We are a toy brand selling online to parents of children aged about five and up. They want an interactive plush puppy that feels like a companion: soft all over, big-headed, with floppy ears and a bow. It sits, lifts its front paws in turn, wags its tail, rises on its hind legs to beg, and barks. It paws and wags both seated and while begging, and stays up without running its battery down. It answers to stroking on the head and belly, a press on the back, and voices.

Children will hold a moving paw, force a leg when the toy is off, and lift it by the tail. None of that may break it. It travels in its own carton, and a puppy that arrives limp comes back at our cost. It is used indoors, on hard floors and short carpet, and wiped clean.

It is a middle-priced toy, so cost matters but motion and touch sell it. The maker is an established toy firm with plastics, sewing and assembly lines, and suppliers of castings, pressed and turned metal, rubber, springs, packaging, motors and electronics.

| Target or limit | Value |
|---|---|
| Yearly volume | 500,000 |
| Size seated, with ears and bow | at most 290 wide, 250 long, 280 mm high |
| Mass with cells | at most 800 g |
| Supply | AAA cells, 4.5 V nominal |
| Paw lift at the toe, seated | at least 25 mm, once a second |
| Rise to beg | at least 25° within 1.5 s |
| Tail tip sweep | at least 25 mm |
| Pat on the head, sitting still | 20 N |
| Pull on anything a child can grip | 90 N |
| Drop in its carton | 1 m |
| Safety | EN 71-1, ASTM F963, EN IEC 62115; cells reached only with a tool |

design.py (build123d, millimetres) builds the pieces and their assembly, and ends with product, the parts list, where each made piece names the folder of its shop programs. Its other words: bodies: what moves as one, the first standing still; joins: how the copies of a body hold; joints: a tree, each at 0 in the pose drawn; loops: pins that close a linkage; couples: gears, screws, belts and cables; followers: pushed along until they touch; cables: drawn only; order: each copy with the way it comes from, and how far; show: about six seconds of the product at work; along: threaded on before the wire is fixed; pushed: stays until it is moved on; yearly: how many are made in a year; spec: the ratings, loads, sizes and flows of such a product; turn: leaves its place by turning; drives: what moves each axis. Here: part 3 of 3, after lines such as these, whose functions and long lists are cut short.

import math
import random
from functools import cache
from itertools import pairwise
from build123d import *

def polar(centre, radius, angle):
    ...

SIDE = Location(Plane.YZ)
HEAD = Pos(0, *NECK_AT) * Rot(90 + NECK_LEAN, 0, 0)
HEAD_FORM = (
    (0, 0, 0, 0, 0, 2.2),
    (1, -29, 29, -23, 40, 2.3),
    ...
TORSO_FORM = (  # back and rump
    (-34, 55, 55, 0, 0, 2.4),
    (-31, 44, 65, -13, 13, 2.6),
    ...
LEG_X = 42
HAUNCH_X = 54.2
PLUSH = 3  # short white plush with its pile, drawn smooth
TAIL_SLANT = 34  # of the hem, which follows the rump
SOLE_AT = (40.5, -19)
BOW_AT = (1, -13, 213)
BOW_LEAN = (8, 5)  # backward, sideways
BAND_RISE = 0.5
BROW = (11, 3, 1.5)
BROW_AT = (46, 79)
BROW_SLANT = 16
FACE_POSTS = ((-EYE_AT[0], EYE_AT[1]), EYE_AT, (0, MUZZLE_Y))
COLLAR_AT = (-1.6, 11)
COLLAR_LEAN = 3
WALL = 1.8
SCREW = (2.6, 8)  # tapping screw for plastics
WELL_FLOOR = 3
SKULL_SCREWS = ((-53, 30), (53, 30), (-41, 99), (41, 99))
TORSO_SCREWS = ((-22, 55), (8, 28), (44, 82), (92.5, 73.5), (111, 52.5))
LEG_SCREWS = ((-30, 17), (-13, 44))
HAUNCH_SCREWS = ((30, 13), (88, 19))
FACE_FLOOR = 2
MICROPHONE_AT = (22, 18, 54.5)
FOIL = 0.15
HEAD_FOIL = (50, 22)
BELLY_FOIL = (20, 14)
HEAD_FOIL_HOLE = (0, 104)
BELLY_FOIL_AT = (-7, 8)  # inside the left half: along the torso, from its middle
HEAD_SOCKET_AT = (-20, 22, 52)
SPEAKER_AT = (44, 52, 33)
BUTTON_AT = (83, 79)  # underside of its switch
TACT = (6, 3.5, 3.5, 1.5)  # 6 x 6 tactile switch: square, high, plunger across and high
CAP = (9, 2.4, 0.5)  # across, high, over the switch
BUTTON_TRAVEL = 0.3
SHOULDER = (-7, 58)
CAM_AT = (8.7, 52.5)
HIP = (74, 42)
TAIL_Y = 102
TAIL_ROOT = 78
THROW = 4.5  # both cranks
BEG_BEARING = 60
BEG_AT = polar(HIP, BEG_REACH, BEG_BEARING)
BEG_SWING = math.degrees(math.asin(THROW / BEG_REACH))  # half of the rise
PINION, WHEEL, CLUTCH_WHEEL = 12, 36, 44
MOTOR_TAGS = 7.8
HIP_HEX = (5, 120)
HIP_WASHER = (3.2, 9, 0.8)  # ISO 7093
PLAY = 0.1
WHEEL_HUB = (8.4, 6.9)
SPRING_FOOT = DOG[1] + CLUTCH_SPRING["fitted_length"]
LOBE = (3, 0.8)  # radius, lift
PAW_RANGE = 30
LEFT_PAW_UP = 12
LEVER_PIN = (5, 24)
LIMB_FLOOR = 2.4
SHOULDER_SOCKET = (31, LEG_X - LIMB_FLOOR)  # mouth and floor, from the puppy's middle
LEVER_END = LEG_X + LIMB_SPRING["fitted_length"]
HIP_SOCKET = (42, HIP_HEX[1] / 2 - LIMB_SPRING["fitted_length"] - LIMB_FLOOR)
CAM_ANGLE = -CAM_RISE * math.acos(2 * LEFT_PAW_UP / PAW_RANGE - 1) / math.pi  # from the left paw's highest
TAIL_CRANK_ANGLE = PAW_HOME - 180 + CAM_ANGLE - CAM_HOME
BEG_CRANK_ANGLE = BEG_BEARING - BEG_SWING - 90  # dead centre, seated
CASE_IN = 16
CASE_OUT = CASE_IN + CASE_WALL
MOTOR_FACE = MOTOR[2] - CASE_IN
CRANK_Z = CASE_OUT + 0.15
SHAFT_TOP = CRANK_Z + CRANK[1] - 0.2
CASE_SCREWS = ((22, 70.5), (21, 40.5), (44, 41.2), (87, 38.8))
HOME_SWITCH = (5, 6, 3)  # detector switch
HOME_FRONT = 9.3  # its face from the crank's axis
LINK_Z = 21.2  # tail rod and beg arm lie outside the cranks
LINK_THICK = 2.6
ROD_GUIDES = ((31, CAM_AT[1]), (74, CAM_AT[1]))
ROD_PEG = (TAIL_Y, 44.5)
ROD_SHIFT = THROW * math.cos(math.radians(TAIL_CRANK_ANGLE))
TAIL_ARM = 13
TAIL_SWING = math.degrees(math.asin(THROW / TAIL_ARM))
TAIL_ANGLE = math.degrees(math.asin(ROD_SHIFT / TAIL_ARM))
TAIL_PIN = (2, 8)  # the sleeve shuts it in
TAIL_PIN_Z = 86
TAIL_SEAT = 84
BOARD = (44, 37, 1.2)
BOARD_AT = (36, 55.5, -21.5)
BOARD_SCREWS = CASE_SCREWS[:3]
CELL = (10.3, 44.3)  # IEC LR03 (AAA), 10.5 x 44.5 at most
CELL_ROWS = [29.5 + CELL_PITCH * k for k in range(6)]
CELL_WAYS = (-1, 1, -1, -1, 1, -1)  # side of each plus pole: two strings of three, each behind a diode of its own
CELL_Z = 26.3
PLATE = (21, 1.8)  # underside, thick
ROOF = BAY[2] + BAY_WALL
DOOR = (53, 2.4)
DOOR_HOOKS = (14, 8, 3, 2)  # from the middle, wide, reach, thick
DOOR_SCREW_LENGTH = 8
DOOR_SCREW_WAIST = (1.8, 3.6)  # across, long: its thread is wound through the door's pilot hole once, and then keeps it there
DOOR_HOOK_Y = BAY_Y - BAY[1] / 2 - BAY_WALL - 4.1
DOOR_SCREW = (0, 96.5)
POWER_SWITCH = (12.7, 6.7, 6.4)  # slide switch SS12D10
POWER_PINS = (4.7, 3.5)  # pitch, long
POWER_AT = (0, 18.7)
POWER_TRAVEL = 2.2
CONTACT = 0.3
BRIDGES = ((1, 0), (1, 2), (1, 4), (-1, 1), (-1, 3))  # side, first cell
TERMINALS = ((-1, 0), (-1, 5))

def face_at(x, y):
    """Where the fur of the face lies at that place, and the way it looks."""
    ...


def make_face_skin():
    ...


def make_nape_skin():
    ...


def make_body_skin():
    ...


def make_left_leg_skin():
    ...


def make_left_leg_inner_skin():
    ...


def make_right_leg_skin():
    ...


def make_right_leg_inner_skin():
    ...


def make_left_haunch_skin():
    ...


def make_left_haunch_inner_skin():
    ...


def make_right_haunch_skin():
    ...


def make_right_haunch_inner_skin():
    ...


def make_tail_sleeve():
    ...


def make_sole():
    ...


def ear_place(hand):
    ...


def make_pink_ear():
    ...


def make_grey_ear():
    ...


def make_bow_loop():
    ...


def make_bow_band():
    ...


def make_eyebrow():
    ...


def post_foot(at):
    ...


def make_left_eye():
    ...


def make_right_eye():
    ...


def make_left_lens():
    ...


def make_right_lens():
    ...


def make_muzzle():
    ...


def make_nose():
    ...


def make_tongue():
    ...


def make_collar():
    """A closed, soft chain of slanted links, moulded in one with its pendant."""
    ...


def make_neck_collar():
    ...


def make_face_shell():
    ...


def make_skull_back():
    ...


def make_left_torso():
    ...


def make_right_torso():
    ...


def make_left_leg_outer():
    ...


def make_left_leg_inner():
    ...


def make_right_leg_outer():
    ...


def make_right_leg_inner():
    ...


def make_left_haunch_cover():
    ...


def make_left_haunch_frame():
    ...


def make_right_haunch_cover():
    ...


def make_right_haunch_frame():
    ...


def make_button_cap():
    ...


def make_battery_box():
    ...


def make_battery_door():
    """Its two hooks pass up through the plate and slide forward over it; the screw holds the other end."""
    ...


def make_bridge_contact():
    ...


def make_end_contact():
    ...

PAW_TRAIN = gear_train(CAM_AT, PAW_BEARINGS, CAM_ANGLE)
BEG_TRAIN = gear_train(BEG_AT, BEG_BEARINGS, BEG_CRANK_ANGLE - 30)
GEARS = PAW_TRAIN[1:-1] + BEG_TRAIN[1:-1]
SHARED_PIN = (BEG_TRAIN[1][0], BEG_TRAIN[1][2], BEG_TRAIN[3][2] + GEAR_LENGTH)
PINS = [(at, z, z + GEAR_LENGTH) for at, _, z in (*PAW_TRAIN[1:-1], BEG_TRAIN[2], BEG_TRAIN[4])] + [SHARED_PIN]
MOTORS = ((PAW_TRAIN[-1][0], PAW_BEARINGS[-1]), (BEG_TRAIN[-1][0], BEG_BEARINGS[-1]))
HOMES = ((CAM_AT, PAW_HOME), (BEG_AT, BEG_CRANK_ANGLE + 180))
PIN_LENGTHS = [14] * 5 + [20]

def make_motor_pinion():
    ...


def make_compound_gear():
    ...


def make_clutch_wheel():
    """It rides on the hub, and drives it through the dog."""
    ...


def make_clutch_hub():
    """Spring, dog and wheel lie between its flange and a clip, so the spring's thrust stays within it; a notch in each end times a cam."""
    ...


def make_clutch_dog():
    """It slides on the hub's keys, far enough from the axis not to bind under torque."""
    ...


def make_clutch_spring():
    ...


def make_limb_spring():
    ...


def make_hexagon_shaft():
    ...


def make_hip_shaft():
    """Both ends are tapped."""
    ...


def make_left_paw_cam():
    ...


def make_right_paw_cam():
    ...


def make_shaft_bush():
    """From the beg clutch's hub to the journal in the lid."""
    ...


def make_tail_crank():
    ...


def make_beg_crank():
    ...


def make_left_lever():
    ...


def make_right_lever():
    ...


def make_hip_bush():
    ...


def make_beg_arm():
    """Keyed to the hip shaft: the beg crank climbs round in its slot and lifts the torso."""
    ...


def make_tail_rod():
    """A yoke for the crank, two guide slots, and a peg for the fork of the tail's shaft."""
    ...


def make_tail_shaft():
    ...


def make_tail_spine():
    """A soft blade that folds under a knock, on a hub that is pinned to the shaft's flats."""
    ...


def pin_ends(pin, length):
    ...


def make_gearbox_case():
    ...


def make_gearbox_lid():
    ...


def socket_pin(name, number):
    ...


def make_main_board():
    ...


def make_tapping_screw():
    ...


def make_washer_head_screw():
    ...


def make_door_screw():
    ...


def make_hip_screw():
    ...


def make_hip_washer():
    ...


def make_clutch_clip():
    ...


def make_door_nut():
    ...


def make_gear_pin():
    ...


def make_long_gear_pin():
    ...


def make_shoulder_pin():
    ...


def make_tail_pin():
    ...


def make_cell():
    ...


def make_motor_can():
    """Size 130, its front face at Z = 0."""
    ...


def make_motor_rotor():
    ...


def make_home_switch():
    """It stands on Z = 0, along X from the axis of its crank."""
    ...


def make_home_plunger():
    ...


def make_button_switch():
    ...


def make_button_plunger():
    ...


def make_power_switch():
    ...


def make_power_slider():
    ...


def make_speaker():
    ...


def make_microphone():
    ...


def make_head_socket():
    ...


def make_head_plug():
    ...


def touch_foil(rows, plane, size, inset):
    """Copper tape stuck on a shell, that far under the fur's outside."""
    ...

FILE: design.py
def make_head_foil():
    return touch_foil(HEAD_FORM, Plane((*HEAD_FOIL_HOLE, 0)), HEAD_FOIL, PLUSH - 0.03 - FOIL)


def make_belly_foil():
    return touch_foil(TORSO_FORM, Plane((BELLY_FOIL_AT[0], 45, BELLY_FOIL_AT[1]), x_dir=(1, 0, 0), z_dir=(0, -1, 0)), BELLY_FOIL, PLUSH + WALL + 0.03)


# ================================================================ places
FLIP = Rot(180, 0, 0)


def aside(at, z, turn=0, side=1):
    """A place in the torso, seen from its left; side -1 turns the piece over."""
    return SIDE * Pos(*at, z) * Rot(0, 0, turn) * Rot(90 - 90 * side, 0, 0)


def brow_place(hand):
    point, normal = face_at(hand * BROW_AT[0], BROW_AT[1])
    return HEAD * Plane(point - normal * BROW[2] / 2, x_dir=Vector(0, 1, 0).cross(normal), z_dir=normal).location * Rot(0, 0, -hand * BROW_SLANT)


BOW = Pos(BOW_AT) * Rot(0, BOW_LEAN[1], 0) * Rot(90 - BOW_LEAN[0], 0, 0)
CHAIN = HEAD * Pos(0, *COLLAR_AT) * Rot(-90 + COLLAR_LEAN, 0, 0)
LIFT = Pos(0, *SHOULDER) * Rot(-LEFT_PAW_UP, 0, 0) * Pos(0, -SHOULDER[0], -SHOULDER[1])
LEFT_LEG, RIGHT_LEG = LIFT * SIDE * Pos(0, 0, LEG_X), SIDE * Pos(0, 0, -LEG_X)
HAUNCHES = [SIDE * Pos(0, 0, side * HAUNCH_X) for side in (1, -1)]
TAIL = Pos(0, TAIL_Y) * Rot(0, 0, TAIL_ANGLE)
BOARD_PLACE = SIDE * Pos(BOARD_AT) * Rot(0, 180, 0)
CLUTCHES = (PAW_TRAIN[0], BEG_TRAIN[0])
HOME_PLACES = [aside(at, side * CASE_OUT, angle, side) for (at, angle), side in zip(HOMES, (1, -1))]
PLUNGERS_OUT = (LOBE[1], 0)
LIMB_JOINTS = [(at, side, socket[1] + LIMB_FLOOR) for at, socket in ((SHOULDER, SHOULDER_SOCKET), (HIP, HIP_SOCKET)) for side in (1, -1)]
KEEPER_PLACES = [aside(at, LINK_Z + LINK_THICK + PLAY) for at in ROD_GUIDES] + [aside(SHOULDER, side * LEVER_END, 0, side) for side in (1, -1)]
SCREW_PLACES = {
    "lid": [aside(at, CASE_OUT) for at in CASE_SCREWS],
    "board": [aside(at, BOARD_AT[2] - BOARD[2], 0, -1) for at in BOARD_SCREWS],
    "torso": [aside(at, WELL_FLOOR) for at in TORSO_SCREWS],
    "face": [HEAD * Pos(*at, post_foot(at) - FACE_FLOOR) * FLIP for at in FACE_POSTS],
    "skull": [HEAD * Pos(*at, -WELL_FLOOR) * FLIP for at in SKULL_SCREWS],
    "left leg": [LEFT_LEG * Pos(*at, WELL_FLOOR) for at in LEG_SCREWS],
    "right leg": [RIGHT_LEG * Pos(*at, -WELL_FLOOR) * FLIP for at in LEG_SCREWS],
    "left haunch": [HAUNCHES[0] * Pos(*at, WELL_FLOOR) for at in HAUNCH_SCREWS],
    "right haunch": [HAUNCHES[1] * Pos(*at, -WELL_FLOOR) * FLIP for at in HAUNCH_SCREWS],
}

if __name__ == "__main__":
    screw, gear, pin, cell = make_tapping_screw(), make_compound_gear(), make_gear_pin(), make_cell()
    loop, brow, sole, clip, click = make_bow_loop(), make_eyebrow(), make_sole(), make_clutch_clip(), make_limb_spring()
    wheel, hub, dog, spring, shaft = make_clutch_wheel(), make_clutch_hub(), make_clutch_dog(), make_clutch_spring(), make_hexagon_shaft()
    can, rotor, pinion, home, plunger = make_motor_can(), make_motor_rotor(), make_motor_pinion(), make_home_switch(), make_home_plunger()
    bridge, terminal, keeper = make_bridge_contact(), make_end_contact(), make_washer_head_screw()
    assembly = Compound(children=[
        HEAD * make_face_skin(),  # Face skin-1
        HEAD * make_nape_skin(),  # Nape skin-1
        ear_place(-1) * make_pink_ear(),  # Pink ear-1
        ear_place(1) * make_grey_ear(),  # Grey ear-1
        *[BOW * Rot(0, turn, 0) * loop for turn in (0, 180)],  # Bow loop
        BOW * Pos(0, BAND_RISE) * make_bow_band(),  # Bow band-1
        *[brow_place(hand) * brow for hand in (1, -1)],  # Eyebrow
        HEAD * make_left_eye(),  # Left eye-1
        HEAD * make_right_eye(),  # Right eye-1
        HEAD * make_left_lens(),  # Left lens-1
        HEAD * make_right_lens(),  # Right lens-1
        HEAD * make_muzzle(),  # Muzzle-1
        HEAD * make_nose(),  # Nose-1
        HEAD * make_tongue(),  # Tongue-1
        HEAD * make_face_shell(),  # Face shell-1
        HEAD * make_skull_back(),  # Skull back-1
        HEAD * make_head_foil(),  # Head foil-1
        HEAD * Pos(MICROPHONE_AT) * make_microphone(),  # Microphone-1
        HEAD * Pos(HEAD_SOCKET_AT) * make_head_socket(),  # Head socket-1
        HEAD * Pos(HEAD_SOCKET_AT) * make_head_plug(),  # Head plug-1
        HEAD * make_neck_collar(),  # Neck collar-1
        CHAIN * make_collar(),  # Collar-1
        SIDE * make_body_skin(),  # Body skin-1
        SIDE * make_left_torso(),  # Left torso-1
        SIDE * make_right_torso(),  # Right torso-1
        SIDE * make_belly_foil(),  # Belly foil-1
        SIDE * Pos(SPEAKER_AT) * make_speaker(),  # Speaker-1
        Pos(0, *BUTTON_AT) * make_button_switch(),  # Button switch-1
        Pos(0, *BUTTON_AT) * make_button_plunger(),  # Button plunger-1
        Pos(0, *BUTTON_AT) * Pos(0, 0, TACT[1] + CAP[2]) * make_button_cap(),  # Button cap-1
        make_battery_box(),  # Battery box-1
        make_battery_door(),  # Battery door-1
        Pos(*DOOR_SCREW, PLATE[0] - DOOR[1]) * FLIP * make_door_screw(),  # Door screw-1
        Pos(*DOOR_SCREW, sum(PLATE)) * make_door_nut(),  # Door nut-1
        Pos(*POWER_AT, sum(PLATE)) * make_power_switch(),  # Power switch-1
        Pos(*POWER_AT, sum(PLATE)) * make_power_slider(),  # Power slider-1
        *[Pos(0, CELL_ROWS[first + (side < 0)], ROOF) * Rot(0, 0, 90 - 90 * side) * bridge for side, first in BRIDGES],  # Bridge contact
        *[Pos(0, CELL_ROWS[first], ROOF) * Rot(0, 0, 90 - 90 * side) * terminal for side, first in TERMINALS],  # End contact
        *[Pos(-way * CELL[1] / 2, y, CELL_Z) * Rot(0, 90 * way, 0) * cell for y, way in zip(CELL_ROWS, CELL_WAYS)],  # Cell
        SIDE * make_gearbox_case(),  # Gearbox case-1
        SIDE * make_gearbox_lid(),  # Gearbox lid-1
        BOARD_PLACE * make_main_board(),  # Main board-1
        *[aside(at, MOTOR_FACE, bearing) * can for at, bearing in MOTORS],  # Motor can
        *[aside(at, MOTOR_FACE, bearing) * rotor for at, bearing in MOTORS],  # Motor rotor
        *[aside(at, z, turn) * pinion for at, turn, z in (PAW_TRAIN[-1], BEG_TRAIN[-1])],  # Motor pinion
        *[aside(at, z, turn) * gear for at, turn, z in GEARS],  # Compound gear
        *[aside(stack[0], pin_ends(stack, length)[0]) * pin for stack, length in zip(PINS[:-1], PIN_LENGTHS)],  # Gear pin
        aside(SHARED_PIN[0], pin_ends(SHARED_PIN, PIN_LENGTHS[-1])[0]) * make_long_gear_pin(),  # Long gear pin-1
        *[aside(at, z, turn) * wheel for at, turn, z in CLUTCHES],  # Clutch wheel
        *[aside(at, z, turn) * hub for at, turn, z in CLUTCHES],  # Clutch hub
        *[aside(at, z, turn) * dog for at, turn, z in CLUTCHES],  # Clutch dog
        *[aside(at, z - SPRING_FOOT) * spring for at, _, z in CLUTCHES],  # Clutch spring
        *[aside(at, z + WHEEL_HUB[1] + 0.02, turn) * clip for at, turn, z in CLUTCHES],  # Clutch clip
        *[aside(at, side * SHAFT_TOP, turn, -side) * shaft for (at, turn, _), side in zip(CLUTCHES, (1, -1))],  # Hexagon shaft
        aside(CAM_AT, 0, CAM_ANGLE) * make_left_paw_cam(),  # Left paw cam-1
        aside(CAM_AT, 0, CAM_ANGLE + 180) * make_right_paw_cam(),  # Right paw cam-1
        aside(BEG_AT, 0, BEG_TRAIN[0][1]) * make_shaft_bush(),  # Shaft bush-1
        aside(CAM_AT, CRANK_Z, TAIL_CRANK_ANGLE) * make_tail_crank(),  # Tail crank-1
        aside(BEG_AT, -CRANK_Z, BEG_CRANK_ANGLE, -1) * make_beg_crank(),  # Beg crank-1
        *[place * home for place in HOME_PLACES],  # Home switch
        *[place * Pos(-out, 0) * plunger for place, out in zip(HOME_PLACES, PLUNGERS_OUT)],  # Home plunger
        aside(SHOULDER, -LEVER_PIN[1] / 2) * make_shoulder_pin(),  # Shoulder pin-1
        LIFT * SIDE * make_left_lever(),  # Left lever-1
        SIDE * make_right_lever(),  # Right lever-1
        *[aside(at, side * z, 0, side) * click for at, side, z in LIMB_JOINTS],  # Limb spring
        LEFT_LEG * make_left_leg_inner(),  # Left leg inner-1
        LEFT_LEG * make_left_leg_outer(),  # Left leg outer-1
        LEFT_LEG * make_left_leg_skin(),  # Left leg skin-1

        LEFT_LEG * make_left_leg_inner_skin(),  # Left leg inner skin-1
        RIGHT_LEG * make_right_leg_inner(),  # Right leg inner-1
        RIGHT_LEG * make_right_leg_outer(),  # Right leg outer-1
        RIGHT_LEG * make_right_leg_skin(),  # Right leg skin-1
        RIGHT_LEG * make_right_leg_inner_skin(),  # Right leg inner skin-1
        *[place * Pos(hand * SOLE_AT[0], SOLE_AT[1]) * sole for place, hand in ((LIFT, 1), (Pos(), -1))],  # Sole
        aside(HIP, -HIP_HEX[1] / 2) * make_hip_shaft(),  # Hip shaft-1
        *[aside(HIP, side * HIP_HEX[1] / 2, 0, side) * make_hip_washer() for side in (1, -1)],  # Hip washer
        *[aside(HIP, side * (HIP_HEX[1] / 2 + HIP_WASHER[2]), 0, side) * make_hip_screw() for side in (1, -1)],  # Hip screw
        SIDE * make_hip_bush(),  # Hip bush-1
        SIDE * make_beg_arm(),  # Beg arm-1
        HAUNCHES[0] * make_left_haunch_cover(),  # Left haunch cover-1
        HAUNCHES[0] * make_left_haunch_frame(),  # Left haunch frame-1
        HAUNCHES[0] * make_left_haunch_skin(),  # Left haunch skin-1
        HAUNCHES[0] * make_left_haunch_inner_skin(),  # Left haunch inner skin-1
        HAUNCHES[1] * make_right_haunch_cover(),  # Right haunch cover-1
        HAUNCHES[1] * make_right_haunch_frame(),  # Right haunch frame-1
        HAUNCHES[1] * make_right_haunch_skin(),  # Right haunch skin-1
        HAUNCHES[1] * make_right_haunch_inner_skin(),  # Right haunch inner skin-1
        SIDE * Pos(ROD_SHIFT, 0) * make_tail_rod(),  # Tail rod-1
        *[place * keeper for place in KEEPER_PLACES],  # Washer-head screw
        TAIL * make_tail_shaft(),  # Tail shaft-1
        TAIL * Pos(-TAIL_PIN[1] / 2, 0, TAIL_PIN_Z) * Rot(0, 90, 0) * make_tail_pin(),  # Tail pin-1
        TAIL * Pos(0, 0, TAIL_SEAT) * SIDE * make_tail_spine(),  # Tail spine-1
        TAIL * Pos(0, 0, TAIL_SEAT) * SIDE * Rot(0, 0, -TAIL_SLANT) * make_tail_sleeve(),  # Tail sleeve-1
        *[place * screw for places in SCREW_PLACES.values() for place in places],  # Tapping screw
    ])


# ================================================================ product
def made(material, finish, *names, **more):
    return {name: {"folder": name.lower().replace(" ", "_"), "material": material, "finish": finish, **more} for name in names}


def bought(what, material, finish, **grams):
    return {name.replace("_", " "): {"bought": what, "material": material, "finish": finish, "grams": mass} for name, mass in grams.items()}


def copies(name, *numbers):
    return [f"{name}-{k}" for k in numbers]


def one(*names):
    return [name if name[-1].isdigit() or name[0] == "@" else f"{name}-1" for name in names]


def screws(*groups):
    uses = [group for group, places in SCREW_PLACES.items() for _ in places]
    return [f"Tapping screw-{k}" for k, use in enumerate(uses, 1) if use in groups]


def put(way, travel, *names):
    return {"put": one(*names), "from": list(way), "travel": travel}


def each(way, travel, *names):
    return [put(way, travel, name) for name in names]


def pulled_on(name, shell):
    return {"put": one(name), "along": f"{shell}-1"}


def hinge(name, at, moves=None, on="torso", way=1, **more):
    return {"name": name, "type": "hinge", "on": on, "moves": moves or name, "at": [0, *at], "axis": [way, 0, 0], **more}


def slide(name, at, way, travel):
    return {"name": name, "type": "slide", "on": "torso", "moves": name, "at": list(at), "axis": list(way), "range": list(travel)}


def head_way(x, y, z):
    return tuple((HEAD * Pos(x, y, z)).position - HEAD.position)


LEFT, RIGHT, BACK, UP, DOWN = (1, 0, 0), (-1, 0, 0), (0, 1, 0), (0, 0, 1), (0, 0, -1)
FACE, NAPE, CROWN = head_way(0, 0, 1), head_way(0, 0, -1), head_way(0, 1, 0)
GEAR_NAMES = [f"paw gear {k}" for k in (3, 2, 1)] + [f"beg gear {k}" for k in (4, 3, 2, 1)]
PAW_CHAIN = [("paws", "Clutch wheel-1"), *zip(GEAR_NAMES[:3], copies("Compound gear", 1, 2, 3)), ("paw rotor", "Motor pinion-1")]
BEG_CHAIN = [("beg crank", "Clutch wheel-2"), *zip(GEAR_NAMES[3:], copies("Compound gear", 4, 5, 6, 7)), ("beg rotor", "Motor pinion-2")]
HEAD_COPIES = one(
    "Face skin", "Nape skin", "Pink ear", "Grey ear", "Bow loop-1", "Bow loop-2", "Bow band", "Eyebrow-1", "Eyebrow-2", "Left eye", "Right eye",
    "Left lens", "Right lens", "Muzzle", "Nose", "Tongue", "Face shell", "Skull back", "Head foil", "Microphone", "Neck collar", "Collar",
    "Head socket", "Head plug",
) + screws("face", "skull")
TORSO_COPIES = one(
    "Body skin", "Left torso", "Right torso", "Belly foil", "Speaker", "Button switch", "Battery box", "Battery door", "Door screw", "Door nut",
    "Power switch", "Gearbox case", "Gearbox lid", "Main board", "Long gear pin", "Shoulder pin",
    *copies("Bridge contact", 1, 2, 3, 4, 5), *copies("End contact", 1, 2), *copies("Cell", 1, 2, 3, 4, 5, 6), *copies("Motor can", 1, 2),
    *copies("Gear pin", 1, 2, 3, 4, 5), *copies("Home switch", 1, 2), *copies("Washer-head screw", 1, 2),
) + screws("lid", "board", "torso")


def front_leg(hand, way, number):
    """The steps that fit a front leg: a spring and a screw hold its inner shell on the lever, then the outer one closes it."""
    return [
        *each(way, 25, f"@{hand.lower()} leg", f"Limb spring-{number}", f"Washer-head screw-{number + 2}"),
        put(way, 30, f"{hand} leg outer"), put(way, 35, *screws(f"{hand.lower()} leg")), put(way, 35, f"{hand} leg skin"), put(DOWN, 10, f"Sole-{number}"),
    ]


def leg_groups(hand, way):
    """What is built aside of that side's legs."""
    side, inward = hand.lower(), [-v for v in way]
    closing = [put(way, 20, f"{hand} haunch cover"), put(way, 25, *screws(f"{side} haunch"))]
    return [
        group(f"{side} leg", (f"{hand} leg inner",), put(inward, 35, f"{hand} leg inner skin")),
        group(f"{side} haunch", (f"{hand} haunch frame",), *closing, put(inward, 20, f"{hand} haunch inner skin")),
    ]


def hind_leg(hand, way, number):
    """The steps that fit a hind leg: a spring, a washer and a screw hold it on the hip shaft, and then it is covered."""
    return each(way, 25, f"@{hand.lower()} haunch", f"Limb spring-{number + 2}", f"Hip washer-{number}", f"Hip screw-{number}", f"{hand} haunch skin")


def clutch(name, number):
    stack = each(LEFT, 25, *[f"{part}-{number}" for part in ("Clutch spring", "Clutch dog", "Clutch wheel")])
    return group(name, (f"Clutch hub-{number}",), *stack, put((0, *polar((0, 0), -1, CLUTCHES[number - 1][1])), 10, f"Clutch clip-{number}"))


def group(name, first, *steps):
    return {"group": name, "steps": [{"put": one(*first)}, *steps]}


def wire(colour, across, *points):
    """A lead within the torso, in a smooth line through those points."""
    points = [Vector(p) for p in points]
    steps = [(b - a).normalized() for a, b in pairwise(points)]
    ways = [steps[0], *[(a + b).normalized() for a, b in pairwise(steps)], steps[-1]]
    return {"d": across, "finish": f"{colour} plastic", "through": [["torso", list(p), list(way)] for p, way in zip(points, ways)]}


def plugged(socket, number, colour, across, *points):
    """A lead that ends in one of the board's sockets."""
    lead = wire(colour, across, *points, (BOARD_PLACE * Pos(*socket_pin(socket, number), BOARD[2])).position)
    lead["through"][-1][2] = list(LEFT)
    return lead


def twin(socket, first, colours, across, apart, *points):
    return [
        plugged(socket, first + k, colour, across, *[Vector(p) + Vector(apart) * (k - 0.5) for p in points])
        for k, colour in enumerate(colours)
    ]


def in_head(*points):
    return [(HEAD * Pos(p)).position for p in points]


def motor_tag(motor, side):
    at, bearing = MOTORS[motor]
    return (-CASE_IN - 3.3, *polar(at, MOTOR_TAGS, bearing + 90 * side))


POWER_WIRE, SIGNAL_WIRE = 1, 0.7  # 26 and 30 AWG
TAB, SWITCH_PIN = ROOF + CONTACT + POWER_WIRE / 2, sum(PLATE) + POWER_SWITCH[2] + 1.6
LIMB_SKINS = [(f"{hand} {limb} skin", f"{hand} {limb} inner skin") for limb in ("leg", "haunch") for hand in ("Left", "Right")]
HAUNCH_SHELLS = [f"{hand} haunch {shell}" for hand in ("Left", "Right") for shell in ("cover", "frame")]
MOTOR_NAME = "brushed DC motor 130, 4.5 V, 9000 rpm, 0.45 A at 1.1 mN m, with a knurled shaft and suppression capacitors"
product = {
    "name": "Present Pets Fancy Puppy, interactive plush toy",
    "yearly": 500000,
    "pieces": {
        **made("fabric", "white fabric", "Face skin", "Nape skin", "Body skin", "Tail sleeve"),
        **made("fabric", "white fabric", *[name for pair in LIMB_SKINS for name in pair]),
        **made("fabric", "#ea93a8 fabric", "Pink ear"),
        **made("fabric", "#7d7b78 fabric", "Grey ear"),
        **made("fabric", "#c48e88 fabric", "Bow loop", "Bow band"),
        **made("fabric", "#8d4f96 fabric", "Eyebrow"),
        **made("felt", "white felt", "Sole"),
        **made("ABS", "black plastic", "Left eye", "Right eye", "Nose"),
        **made("acrylic", "#8f5f9c plastic", "Left lens", "Right lens"),
        **made("TPE", "#f0808c plastic", "Tongue"),
        **made("TPE", "#e07a62 plastic", "Collar"),
        **made("TPE", "white plastic", "Tail spine"),
        **made(
            "ABS", "white plastic", "Muzzle", "Face shell", "Skull back", "Left torso", "Right torso", "Left leg inner", "Left leg outer",
            "Right leg inner", "Right leg outer", *HAUNCH_SHELLS, "Battery door", "Button cap",
        ),
        **made("ABS", "white plastic", "Battery box", set=True),
        **made("ABS", "grey plastic", "Gearbox case", "Gearbox lid"),
        **made(
            "acetal (POM)", "ivory plastic", "Neck collar", "Compound gear", "Clutch dog", "Left paw cam", "Right paw cam", "Shaft bush",
            "Tail crank", "Beg crank", "Clutch hub", "Hip bush", "Tail shaft",
        ),
        **made("PA6", "beige plastic", "Motor pinion", "Clutch wheel", "Tail rod"),
        **made("PA6", "white plastic", "Left lever", "Right lever", "Beg arm"),
        **made("free-cutting steel 11SMnPb30", "steel", "Hexagon shaft", "Hip shaft"),
        **made("spring steel", "steel", "Clutch spring", "Limb spring"),
        **made("phosphor bronze", "nickel", "Bridge contact", "End contact", flexible=True),
        **made("FR4", "green plastic", "Main board"),
        "Tapping screw": {"bought": "TAPPING 2.6x8"},
        "Washer-head screw": {
            "bought": "washer-head tapping screw 2.6 x 8", "material": "steel", "finish": "zinc steel", "grams": 0.6,
            "threads": [{"male": True, "d": SCREW[0], "pitch": -1.17, "from": [0, 0, 0], "to": [0, 0, -SCREW[1]]}],
        },
        "Door screw": {
            "bought": "captive pan-head screw M2.5 x 8, cross recess, shank waisted to 1.8", "material": "steel", "finish": "zinc steel", "grams": 0.5,
            "threads": [{"male": True, "d": 2.5, "pitch": 0.45, "from": [0, 0, -DOOR_SCREW_WAIST[1]], "to": [0, 0, -DOOR_SCREW_LENGTH]}],
        },
        "Door nut": {"bought": "ISO4032 M2.5"},
        "Hip screw": {"bought": "ISO7045 M3x6"},
        "Clutch clip": {"bought": "DIN6799 5"},
        **bought("ISO 7093 wide washer for M3, 3.2 x 9 x 0.8", "steel", "zinc steel", Hip_washer=0.35),
        "Tail pin": {"bought": "ISO2338 2x8"},
        "Gear pin": {"bought": "ISO2338 2x14"},
        "Long gear pin": {"bought": "ISO2338 2x20"},
        "Shoulder pin": {"bought": "ISO2338 5x24"},
        "Cell": {"bought": "CELL AAA"},
        **bought(MOTOR_NAME, "steel", "zinc steel", Motor_can=12, Motor_rotor=5),
        **bought("detector switch 5 x 6 x 3, 30 V 0.1 A, sprung plunger", "PA6", "black plastic", Home_switch=0.2, Home_plunger=0.02),
        **bought("tactile switch 6 x 6 x 5, 12 V 50 mA", "PA6", "black plastic", Button_switch=0.25, Button_plunger=0.05),
        **bought("slide switch SS12D10, 2 A", "steel", "black plastic", Power_switch=1.3, Power_slider=0.15),
        **bought("speaker 27 mm, 8 ohm 0.5 W", "steel", "black plastic", Speaker=6),
        **bought("electret microphone 6 x 2.7, up to 10 V, 0.5 mA", "aluminium", "aluminium", Microphone=0.2),
        **bought("wire-to-wire connector, 1.25 pitch, 3 ways, keyed, 1 A", "PA6", "ivory plastic", Head_socket=0.3, Head_plug=0.1),
        **bought("self-adhesive copper foil 50 x 22, touch electrode", "copper", "copper", Head_foil=0.6),
        **bought("self-adhesive copper foil 20 x 14, touch electrode", "copper", "copper", Belly_foil=0.2),
    },
    "bodies": {
        "hind legs": one("Hip shaft", "Hip bush", "Beg arm", *LIMB_SKINS[2], *LIMB_SKINS[3], *HAUNCH_SHELLS, *copies("Limb spring", 3, 4))
        + copies("Hip screw", 1, 2) + copies("Hip washer", 1, 2) + screws("left haunch", "right haunch"),
        "torso": TORSO_COPIES + HEAD_COPIES,
        "left leg": one("Left lever", "Left leg inner", "Left leg outer", *LIMB_SKINS[0], "Sole-1", "Limb spring-1", "Washer-head screw-3") + screws("left leg"),
        "right leg": one("Right lever", "Right leg inner", "Right leg outer", *LIMB_SKINS[1], "Sole-2", "Limb spring-2", "Washer-head screw-4") + screws("right leg"),
        "tail": one("Tail shaft", "Tail spine", "Tail pin", "Tail sleeve"),
        "tail rod": one("Tail rod"),
        "paws": one("Hexagon shaft", "Clutch wheel", "Clutch hub", "Clutch dog", "Clutch spring", "Clutch clip", "Left paw cam", "Right paw cam", "Tail crank"),
        "beg crank": one("Hexagon shaft-2", "Clutch wheel-2", "Clutch hub-2", "Clutch dog-2", "Clutch spring-2", "Clutch clip-2", "Shaft bush", "Beg crank"),
        **{name: [f"Compound gear-{k}"] for k, name in enumerate(GEAR_NAMES, 1)},
        "paw rotor": one("Motor rotor-1", "Motor pinion-1"),
        "beg rotor": one("Motor rotor-2", "Motor pinion-2"),
        "paw home": one("Home plunger-1"),
        "beg home": one("Home plunger-2"),
        "button": one("Button plunger", "Button cap"),
        "power": one("Power slider"),
    },
    "joins": [
        *[[*one(a, b), "sew"] for a, b in (
            ("Face skin", "Nape skin"), ("Pink ear", "Face skin"), ("Grey ear", "Face skin"), ("Bow band", "Nape skin"),
            ("Collar", "Nape skin"), ("Bow loop-1", "Bow band"), ("Bow loop-2", "Bow band"),
            ("Eyebrow-1", "Face skin"), ("Eyebrow-2", "Face skin"), ("Sole-1", "Left leg skin"), ("Sole-2", "Right leg skin"),
            ("Sole-1", "Left leg inner skin"), ("Sole-2", "Right leg inner skin"), *LIMB_SKINS,
        )],
        *[[*one(a, b), "glue"] for a, b in (
            ("Left lens", "Left eye"), ("Right lens", "Right eye"), ("Nose", "Muzzle"), ("Head socket", "Face shell"), ("Microphone", "Face shell"),
            ("Head foil", "Face shell"), ("Belly foil", "Left torso"), ("Speaker", "Left torso"), ("Power switch", "Battery box"),
            ("Home switch-1", "Gearbox lid"), ("Home switch-2", "Gearbox case"), ("Body skin", "Left torso"), ("Body skin", "Right torso"),
            ("Tail sleeve", "Tail spine"),
        )],
        *[[*one(a, b), "press"] for a, b in (
            ("Motor pinion-1", "Motor rotor-1"), ("Motor pinion-2", "Motor rotor-2"), ("Left paw cam", "Hexagon shaft-1"),
            ("Right paw cam", "Hexagon shaft-1"), ("Tail crank", "Hexagon shaft-1"), ("Shaft bush", "Hexagon shaft-2"), ("Beg crank", "Hexagon shaft-2"),
            ("Clutch hub-1", "Hexagon shaft-1"), ("Clutch hub-2", "Hexagon shaft-2"),
            ("Tail pin", "Tail shaft"), ("Button cap", "Button plunger"),
        )],
        *[["Battery box-1", name, "stake"] for name in copies("Bridge contact", 1, 2, 3, 4, 5) + copies("End contact", 1, 2)],
    ],
    "joints": [
        hinge("beg", HIP, "torso", "hind legs", -1, range=[0, 2 * BEG_SWING]),
        hinge("paws", CAM_AT),
        hinge("beg crank", BEG_AT),
        hinge("left shoulder", SHOULDER, "left leg", way=-1, range=[-LEFT_PAW_UP, PAW_RANGE - LEFT_PAW_UP]),
        hinge("right shoulder", SHOULDER, "right leg", way=-1, range=[0, PAW_RANGE]),
        hinge("tail", (TAIL_Y, TAIL_ROOT), axis=UP, range=[-TAIL_SWING - TAIL_ANGLE, TAIL_SWING - TAIL_ANGLE]),
        slide("tail rod", (LINK_Z, *ROD_GUIDES[0]), BACK, (-THROW - ROD_SHIFT, THROW - ROD_SHIFT)),
        *[hinge(name, at) for name, (at, _, _) in zip(GEAR_NAMES, GEARS)],
        *[hinge(name, at) for name, (at, _) in zip(("paw rotor", "beg rotor"), MOTORS)],
        *[
            slide(name, (place * Pos(HOME_FRONT, 0, HOME_SWITCH[2] / 2)).position, place.x_axis.direction, (out - LOBE[1], out))
            for name, place, out in zip(("paw home", "beg home"), HOME_PLACES, PLUNGERS_OUT)
        ],
        slide("button", (0, *BUTTON_AT), DOWN, (0, BUTTON_TRAVEL)),
        slide("power", (*POWER_AT, sum(PLATE)), RIGHT, (0, POWER_TRAVEL)),
    ],
    "loops": [
        {
            "between": ["hind legs", "beg crank"], "type": "slot", "at": [-LINK_Z, *polar(BEG_AT, THROW, BEG_CRANK_ANGLE)], "axis": LEFT,
            "along": [0, *polar((0, 0), 1, BEG_BEARING - BEG_SWING)],
        },
        {"between": ["tail rod", "paws"], "type": "slot", "at": [LINK_Z, *polar(CAM_AT, THROW, TAIL_CRANK_ANGLE)], "axis": LEFT, "along": UP},
        {"between": ["tail rod", "tail"], "type": "slot", "at": [*polar((0, TAIL_Y), TAIL_ARM, TAIL_ANGLE), ROD_PEG[1]], "axis": UP, "along": LEFT},
    ],
    "couples": [
        {"follows": fast, "drive": slow, "ratio": -(WHEEL if k else CLUTCH_WHEEL) / PINION, "between": [small, large]}
        for chain in (PAW_CHAIN, BEG_CHAIN)
        for k, ((slow, large), (fast, small)) in enumerate(pairwise(chain))
    ],
    "followers": [  # each cam drives its lever both ways
        {"joint": "left shoulder", "between": one("Left lever", "Left paw cam"), "pushed": True},
        {"joint": "right shoulder", "between": one("Right lever", "Right paw cam"), "pushed": True},
        {"joint": "paw home", "between": one("Home plunger-1", "Tail crank"), "toward": -1},
        {"joint": "beg home", "between": one("Home plunger-2", "Beg crank"), "toward": -1},
    ],
    # Rails: 4.5 V from two strings of three cells. Their common minus passes the slide switch; each plus has its own lead to "power"
    # and its own Schottky diode, so neither string can charge the other. 4.1 V are left under load, behind a resettable fuse that
    # holds 1.5 A; 3.3 V, 30 mA, from the board's regulator for controller, flash, microphone and switches.
    # Each motor has one bridge of the DRV8833, which runs and brakes it and is limited to 0.9 A, on the sockets "paw motor" and
    # "beg motor"; the speaker has its amplifier on "speaker". Inputs: "button", "beg home", "paw home" and the foil on "belly" have
    # a plug each; microphone and head foil come to "head" through the connector in the face. There is no stop button; the slide
    # switch cuts everything. The sockets face up while the torso lies open on its left half.
    "cables": [
        wire("black", POWER_WIRE, (20, CELL_ROWS[2] + 1, TAB), (25.4, 46, TAB), (25, 28, TAB), (20, 20.5, TAB), (12, 18.7, 31.4), (POWER_PINS[0] + 0.3, POWER_AT[1], SWITCH_PIN)),
        plugged("power", 3, "black", POWER_WIRE, (-0.3, POWER_AT[1] - 0.5, SWITCH_PIN), (-5, 16, 30.8), (-12, 16.2, 30.6), (-23, 18, 31.5), (-31, 24, 36)),
        plugged("power", 1, "red", POWER_WIRE, (-22, CELL_ROWS[5], TAB), (-25, 76, TAB), (-26, 60, TAB), (-26, 46, TAB), (-31, 34, 37)),
        plugged("power", 2, "red", POWER_WIRE, (-22, CELL_ROWS[0], TAB), (-26, 29.3, TAB + 0.3), (-31, 29, 37)),
        plugged("paw motor", 1, "yellow", POWER_WIRE, motor_tag(0, 1), (-19.4, 44, 59), (-19.4, 57, 57.5), (-25, 62.5, 56.5), (-30.5, 58, 55)),
        plugged("paw motor", 2, "blue", POWER_WIRE, motor_tag(0, -1), (-19.4, 51.5, 62), (-19.4, 57.5, 59.4), (-25, 62.5, 58.2), (-30.5, 58, 56.8)),
        plugged("beg motor", 1, "yellow", POWER_WIRE, motor_tag(1, 1), (-25, 61, 45.6), (-30.5, 58, 46.4)),
        plugged("beg motor", 2, "blue", POWER_WIRE, motor_tag(1, -1), (-19.4, 57, 52.5), (-25, 62.5, 50.5), (-30.5, 58, 49)),
        *twin(
            "speaker", 1, ("white", "grey"), SIGNAL_WIRE, BACK, (30.3, 50, 61), (26, 50.5, 70), (19, 51, 79), (0, 51.5, 80.6),
            (-19, 53, 80), (-29, 56, 74), (-31.5, 56, 66.5),
        ),
        *twin(
            "button", 1, ("green", "black"), SIGNAL_WIRE, (0, 0.8, 0), (0, *BUTTON_AT), (-0.3, 83, 77.6), (-4, 83.5, 75.6), (-19, 83, 75.4),
            (-27, 72, 72), (-28.5, 62, 70.6), (-29, 54, 70.6),
        ),
        *twin("beg home", 1, ("black", "orange"), SIGNAL_WIRE, (0, 0, 1), (-20.6, 72.8, 66.8), (-26, 69, 66.8), (-29.5, 58, 67), (-30, 48, 68.4)),
        *[
            wire(colour, SIGNAL_WIRE, *in_head((22 + k, 18, 51.8), (20 + k, 22, 46), (0, 30, 50 + k), (-18 + k, 29, 54), (-20 + k, 23, 53.5), (-20 + k, 22, 52)))
            for k, colour in ((0, "red"), (1, "black"))
        ],
        wire("white", SIGNAL_WIRE, *in_head((0, 104, 33.3), (0, 102, 24), (-12, 60, 42), (-21, 30, 53.5), (-21, 23, 53.5), (-21, 22, 52))),
        *[
            plugged(
                "head", k + 2, colour, SIGNAL_WIRE, *in_head((k - 20, 22, 40.5), (k - 18, 21, 28), (k - 6, 14, 5), (k - 5, -2, -3)),
                (-9, 22.5 + k, 76.2), (-20, 25 + k, 76.6), (-28.5, 31 + k, 73),
            )
            for k, colour in ((-1, "red"), (0, "black"), (1, "white"))
        ],
        *twin(
            "paw home", 1, ("violet", "black"), SIGNAL_WIRE, BACK, (20.6, 8.7, 39.2), (23, 9.5, 36), (19, 12.5, 32.8), (0, 12.6, 32.8),
            (-19, 12.5, 33), (-27, 13, 43), (-28.5, 14.5, 55),
        ),
        plugged("belly", 1, "white", SIGNAL_WIRE, (4, -4, 34.9), (0, -3.5, 35.6), (-8, -3, 35.6), (-18, -1, 36.4), (-24, 4, 44), (-28, 12, 60)),
    ],
    # Behind the diodes each motor gives 1.1 mN m at 8250 rpm, and each stage passes nine tenths of it;
    # the driver limits the paws' peak, the clutch the beg crank's.
    "drives": [
        {"joint": "paws", "by": one("Motor can-1", "Motor rotor-1"), "rated": 0.07, "peak": 0.16, "speed": 500},
        {"joint": "beg crank", "by": one("Motor can-2", "Motor rotor-2"), "rated": 0.18, "peak": 0.2, "speed": 165},
    ],
    "order": [
        group("paw motor", ("Motor can-1", "Motor rotor-1"), put(LEFT, 10, "Motor pinion-1")),
        group("beg motor", ("Motor can-2", "Motor rotor-2"), put(LEFT, 10, "Motor pinion-2")),
        clutch("paw clutch", 1),
        clutch("beg clutch", 2),
        group("camshaft", ("Hexagon shaft-1",), put(RIGHT, 12, "Right paw cam"), put(LEFT, 40, "@paw clutch")),
        group("crankshaft", ("Hexagon shaft-2",), put(LEFT, 15, "Shaft bush"), put(RIGHT, 40, "@beg clutch")),
        group(
            "gearbox", ("Gearbox case",),
            put(LEFT, 30, *copies("Gear pin", 1, 2, 3, 4, 5), "Long gear pin"),
            *each(LEFT, 70, "Right lever", "Shoulder pin", "@camshaft", "@crankshaft"), put(RIGHT, 12, "Beg crank"),
            *each(LEFT, 40, *copies("Compound gear", 1, 2, 4, 5, 6), "@paw motor", "@beg motor", *copies("Compound gear", 3, 7)),
            *each(LEFT, 50, "Left paw cam", "Left lever", "Gearbox lid"),
            put(LEFT, 15, *screws("lid")),
            put(LEFT, 10, "Tail crank"), put(LEFT, 10, "Home switch-1", "Home plunger-1"), put(LEFT, 20, "Tail rod"), put(LEFT, 15, *copies("Washer-head screw", 1, 2)),
            put(RIGHT, 10, "Home switch-2", "Home plunger-2"), put(RIGHT, 25, "Beg arm"),
            put(LEFT, 25, "Hip bush"), put(LEFT, 115, "Hip shaft"), put(RIGHT, 20, "Main board"), put(RIGHT, 15, *screws("board")),
        ),
        group(
            "belly", ("Battery box",), put(UP, 15, *copies("Bridge contact", 1, 2, 3, 4, 5), *copies("End contact", 1, 2)),
            put(UP, 10, "Door nut"), put(UP, 15, "Power switch", "Power slider"),
        ),
        group("button", ("Button switch", "Button plunger"), put(UP, 5, "Button cap")),
        group("left side", ("Left torso",), put(RIGHT, 40, "Speaker"), put(UP, 6, "Belly foil")),
        group("left eye", ("Left eye",), put(FACE, 10, "Left lens")),
        group("right eye", ("Right eye",), put(FACE, 10, "Right lens")),
        group("snout", ("Muzzle",), put(FACE, 10, "Nose"), put(NAPE, 25, "Tongue")),
        group(
            "face", ("Face shell",), put(NAPE, 60, "Microphone", "Head socket"), put(FACE, 30, "Head foil"), put(FACE, 75, "Face skin"),
            *each(FACE, 25, "@left eye", "@right eye", "@snout"), put(NAPE, 60, *screws("face")), put(FACE, 15, "Eyebrow-1", "Eyebrow-2"),
        ),
        group("bow", ("Bow band",), put(BOW.x_axis.direction, 15, "Bow loop-1"), put(-BOW.x_axis.direction, 15, "Bow loop-2")),
        *leg_groups("Left", LEFT),
        *leg_groups("Right", RIGHT),
        {"put": ["@left side"]},
        # Every lead is plugged in, and the head's is laid through the neck, before the right half goes on.
        *each(RIGHT, 70, "@gearbox", "Tail shaft", "@belly", "Neck collar", "@button", "Right torso"),
        put(LEFT, 50, *screws("torso")),
        pulled_on("Body skin", "Left torso"),
        *front_leg("Left", LEFT, 1),
        *front_leg("Right", RIGHT, 2),
        *hind_leg("Left", LEFT, 1),
        *hind_leg("Right", RIGHT, 2),
        put(CROWN, 25, "Collar"),
        put(FACE, 80, "@face"),
        put(NAPE, 15, "Head plug"),
        put(NAPE, 70, "Skull back"),
        put(NAPE, 60, *screws("skull")),
        put(NAPE, 70, "Nape skin"),
        put(RIGHT, 40, "Pink ear"),
        put(LEFT, 40, "Grey ear"),
        put(UP, 20, "@bow"),
        put(UP, 15, "Tail spine"),
        put(polar((0, 0), 1, TAIL_ANGLE) + (0,), 10, "Tail pin"),
        pulled_on("Tail sleeve", "Tail spine"),
        put(DOWN, 20, *copies("Cell", 1, 2, 3, 4, 5, 6)),
        {"put": one("Battery door"), "turn": {"at": [0, DOOR_HOOK_Y, PLATE[0]], "axis": RIGHT, "angle": 8}, "path": [[0, DOOR_HOOKS[2], 0], [0, 0, -10]]},
        put(DOWN, 12, "Door screw"),
    ],
    "show": [
        {"move": {"paws": 720}, "seconds": 1.8, "steady": True},
        {"move": {"beg crank": 180}, "seconds": 1.2},
        {"move": {"paws": 1440}, "seconds": 1.8, "steady": True},
        {"move": {"beg crank": 360}, "seconds": 1.2},
    ],
    "spec": {"grams": 720, "volts": 4.5},
}
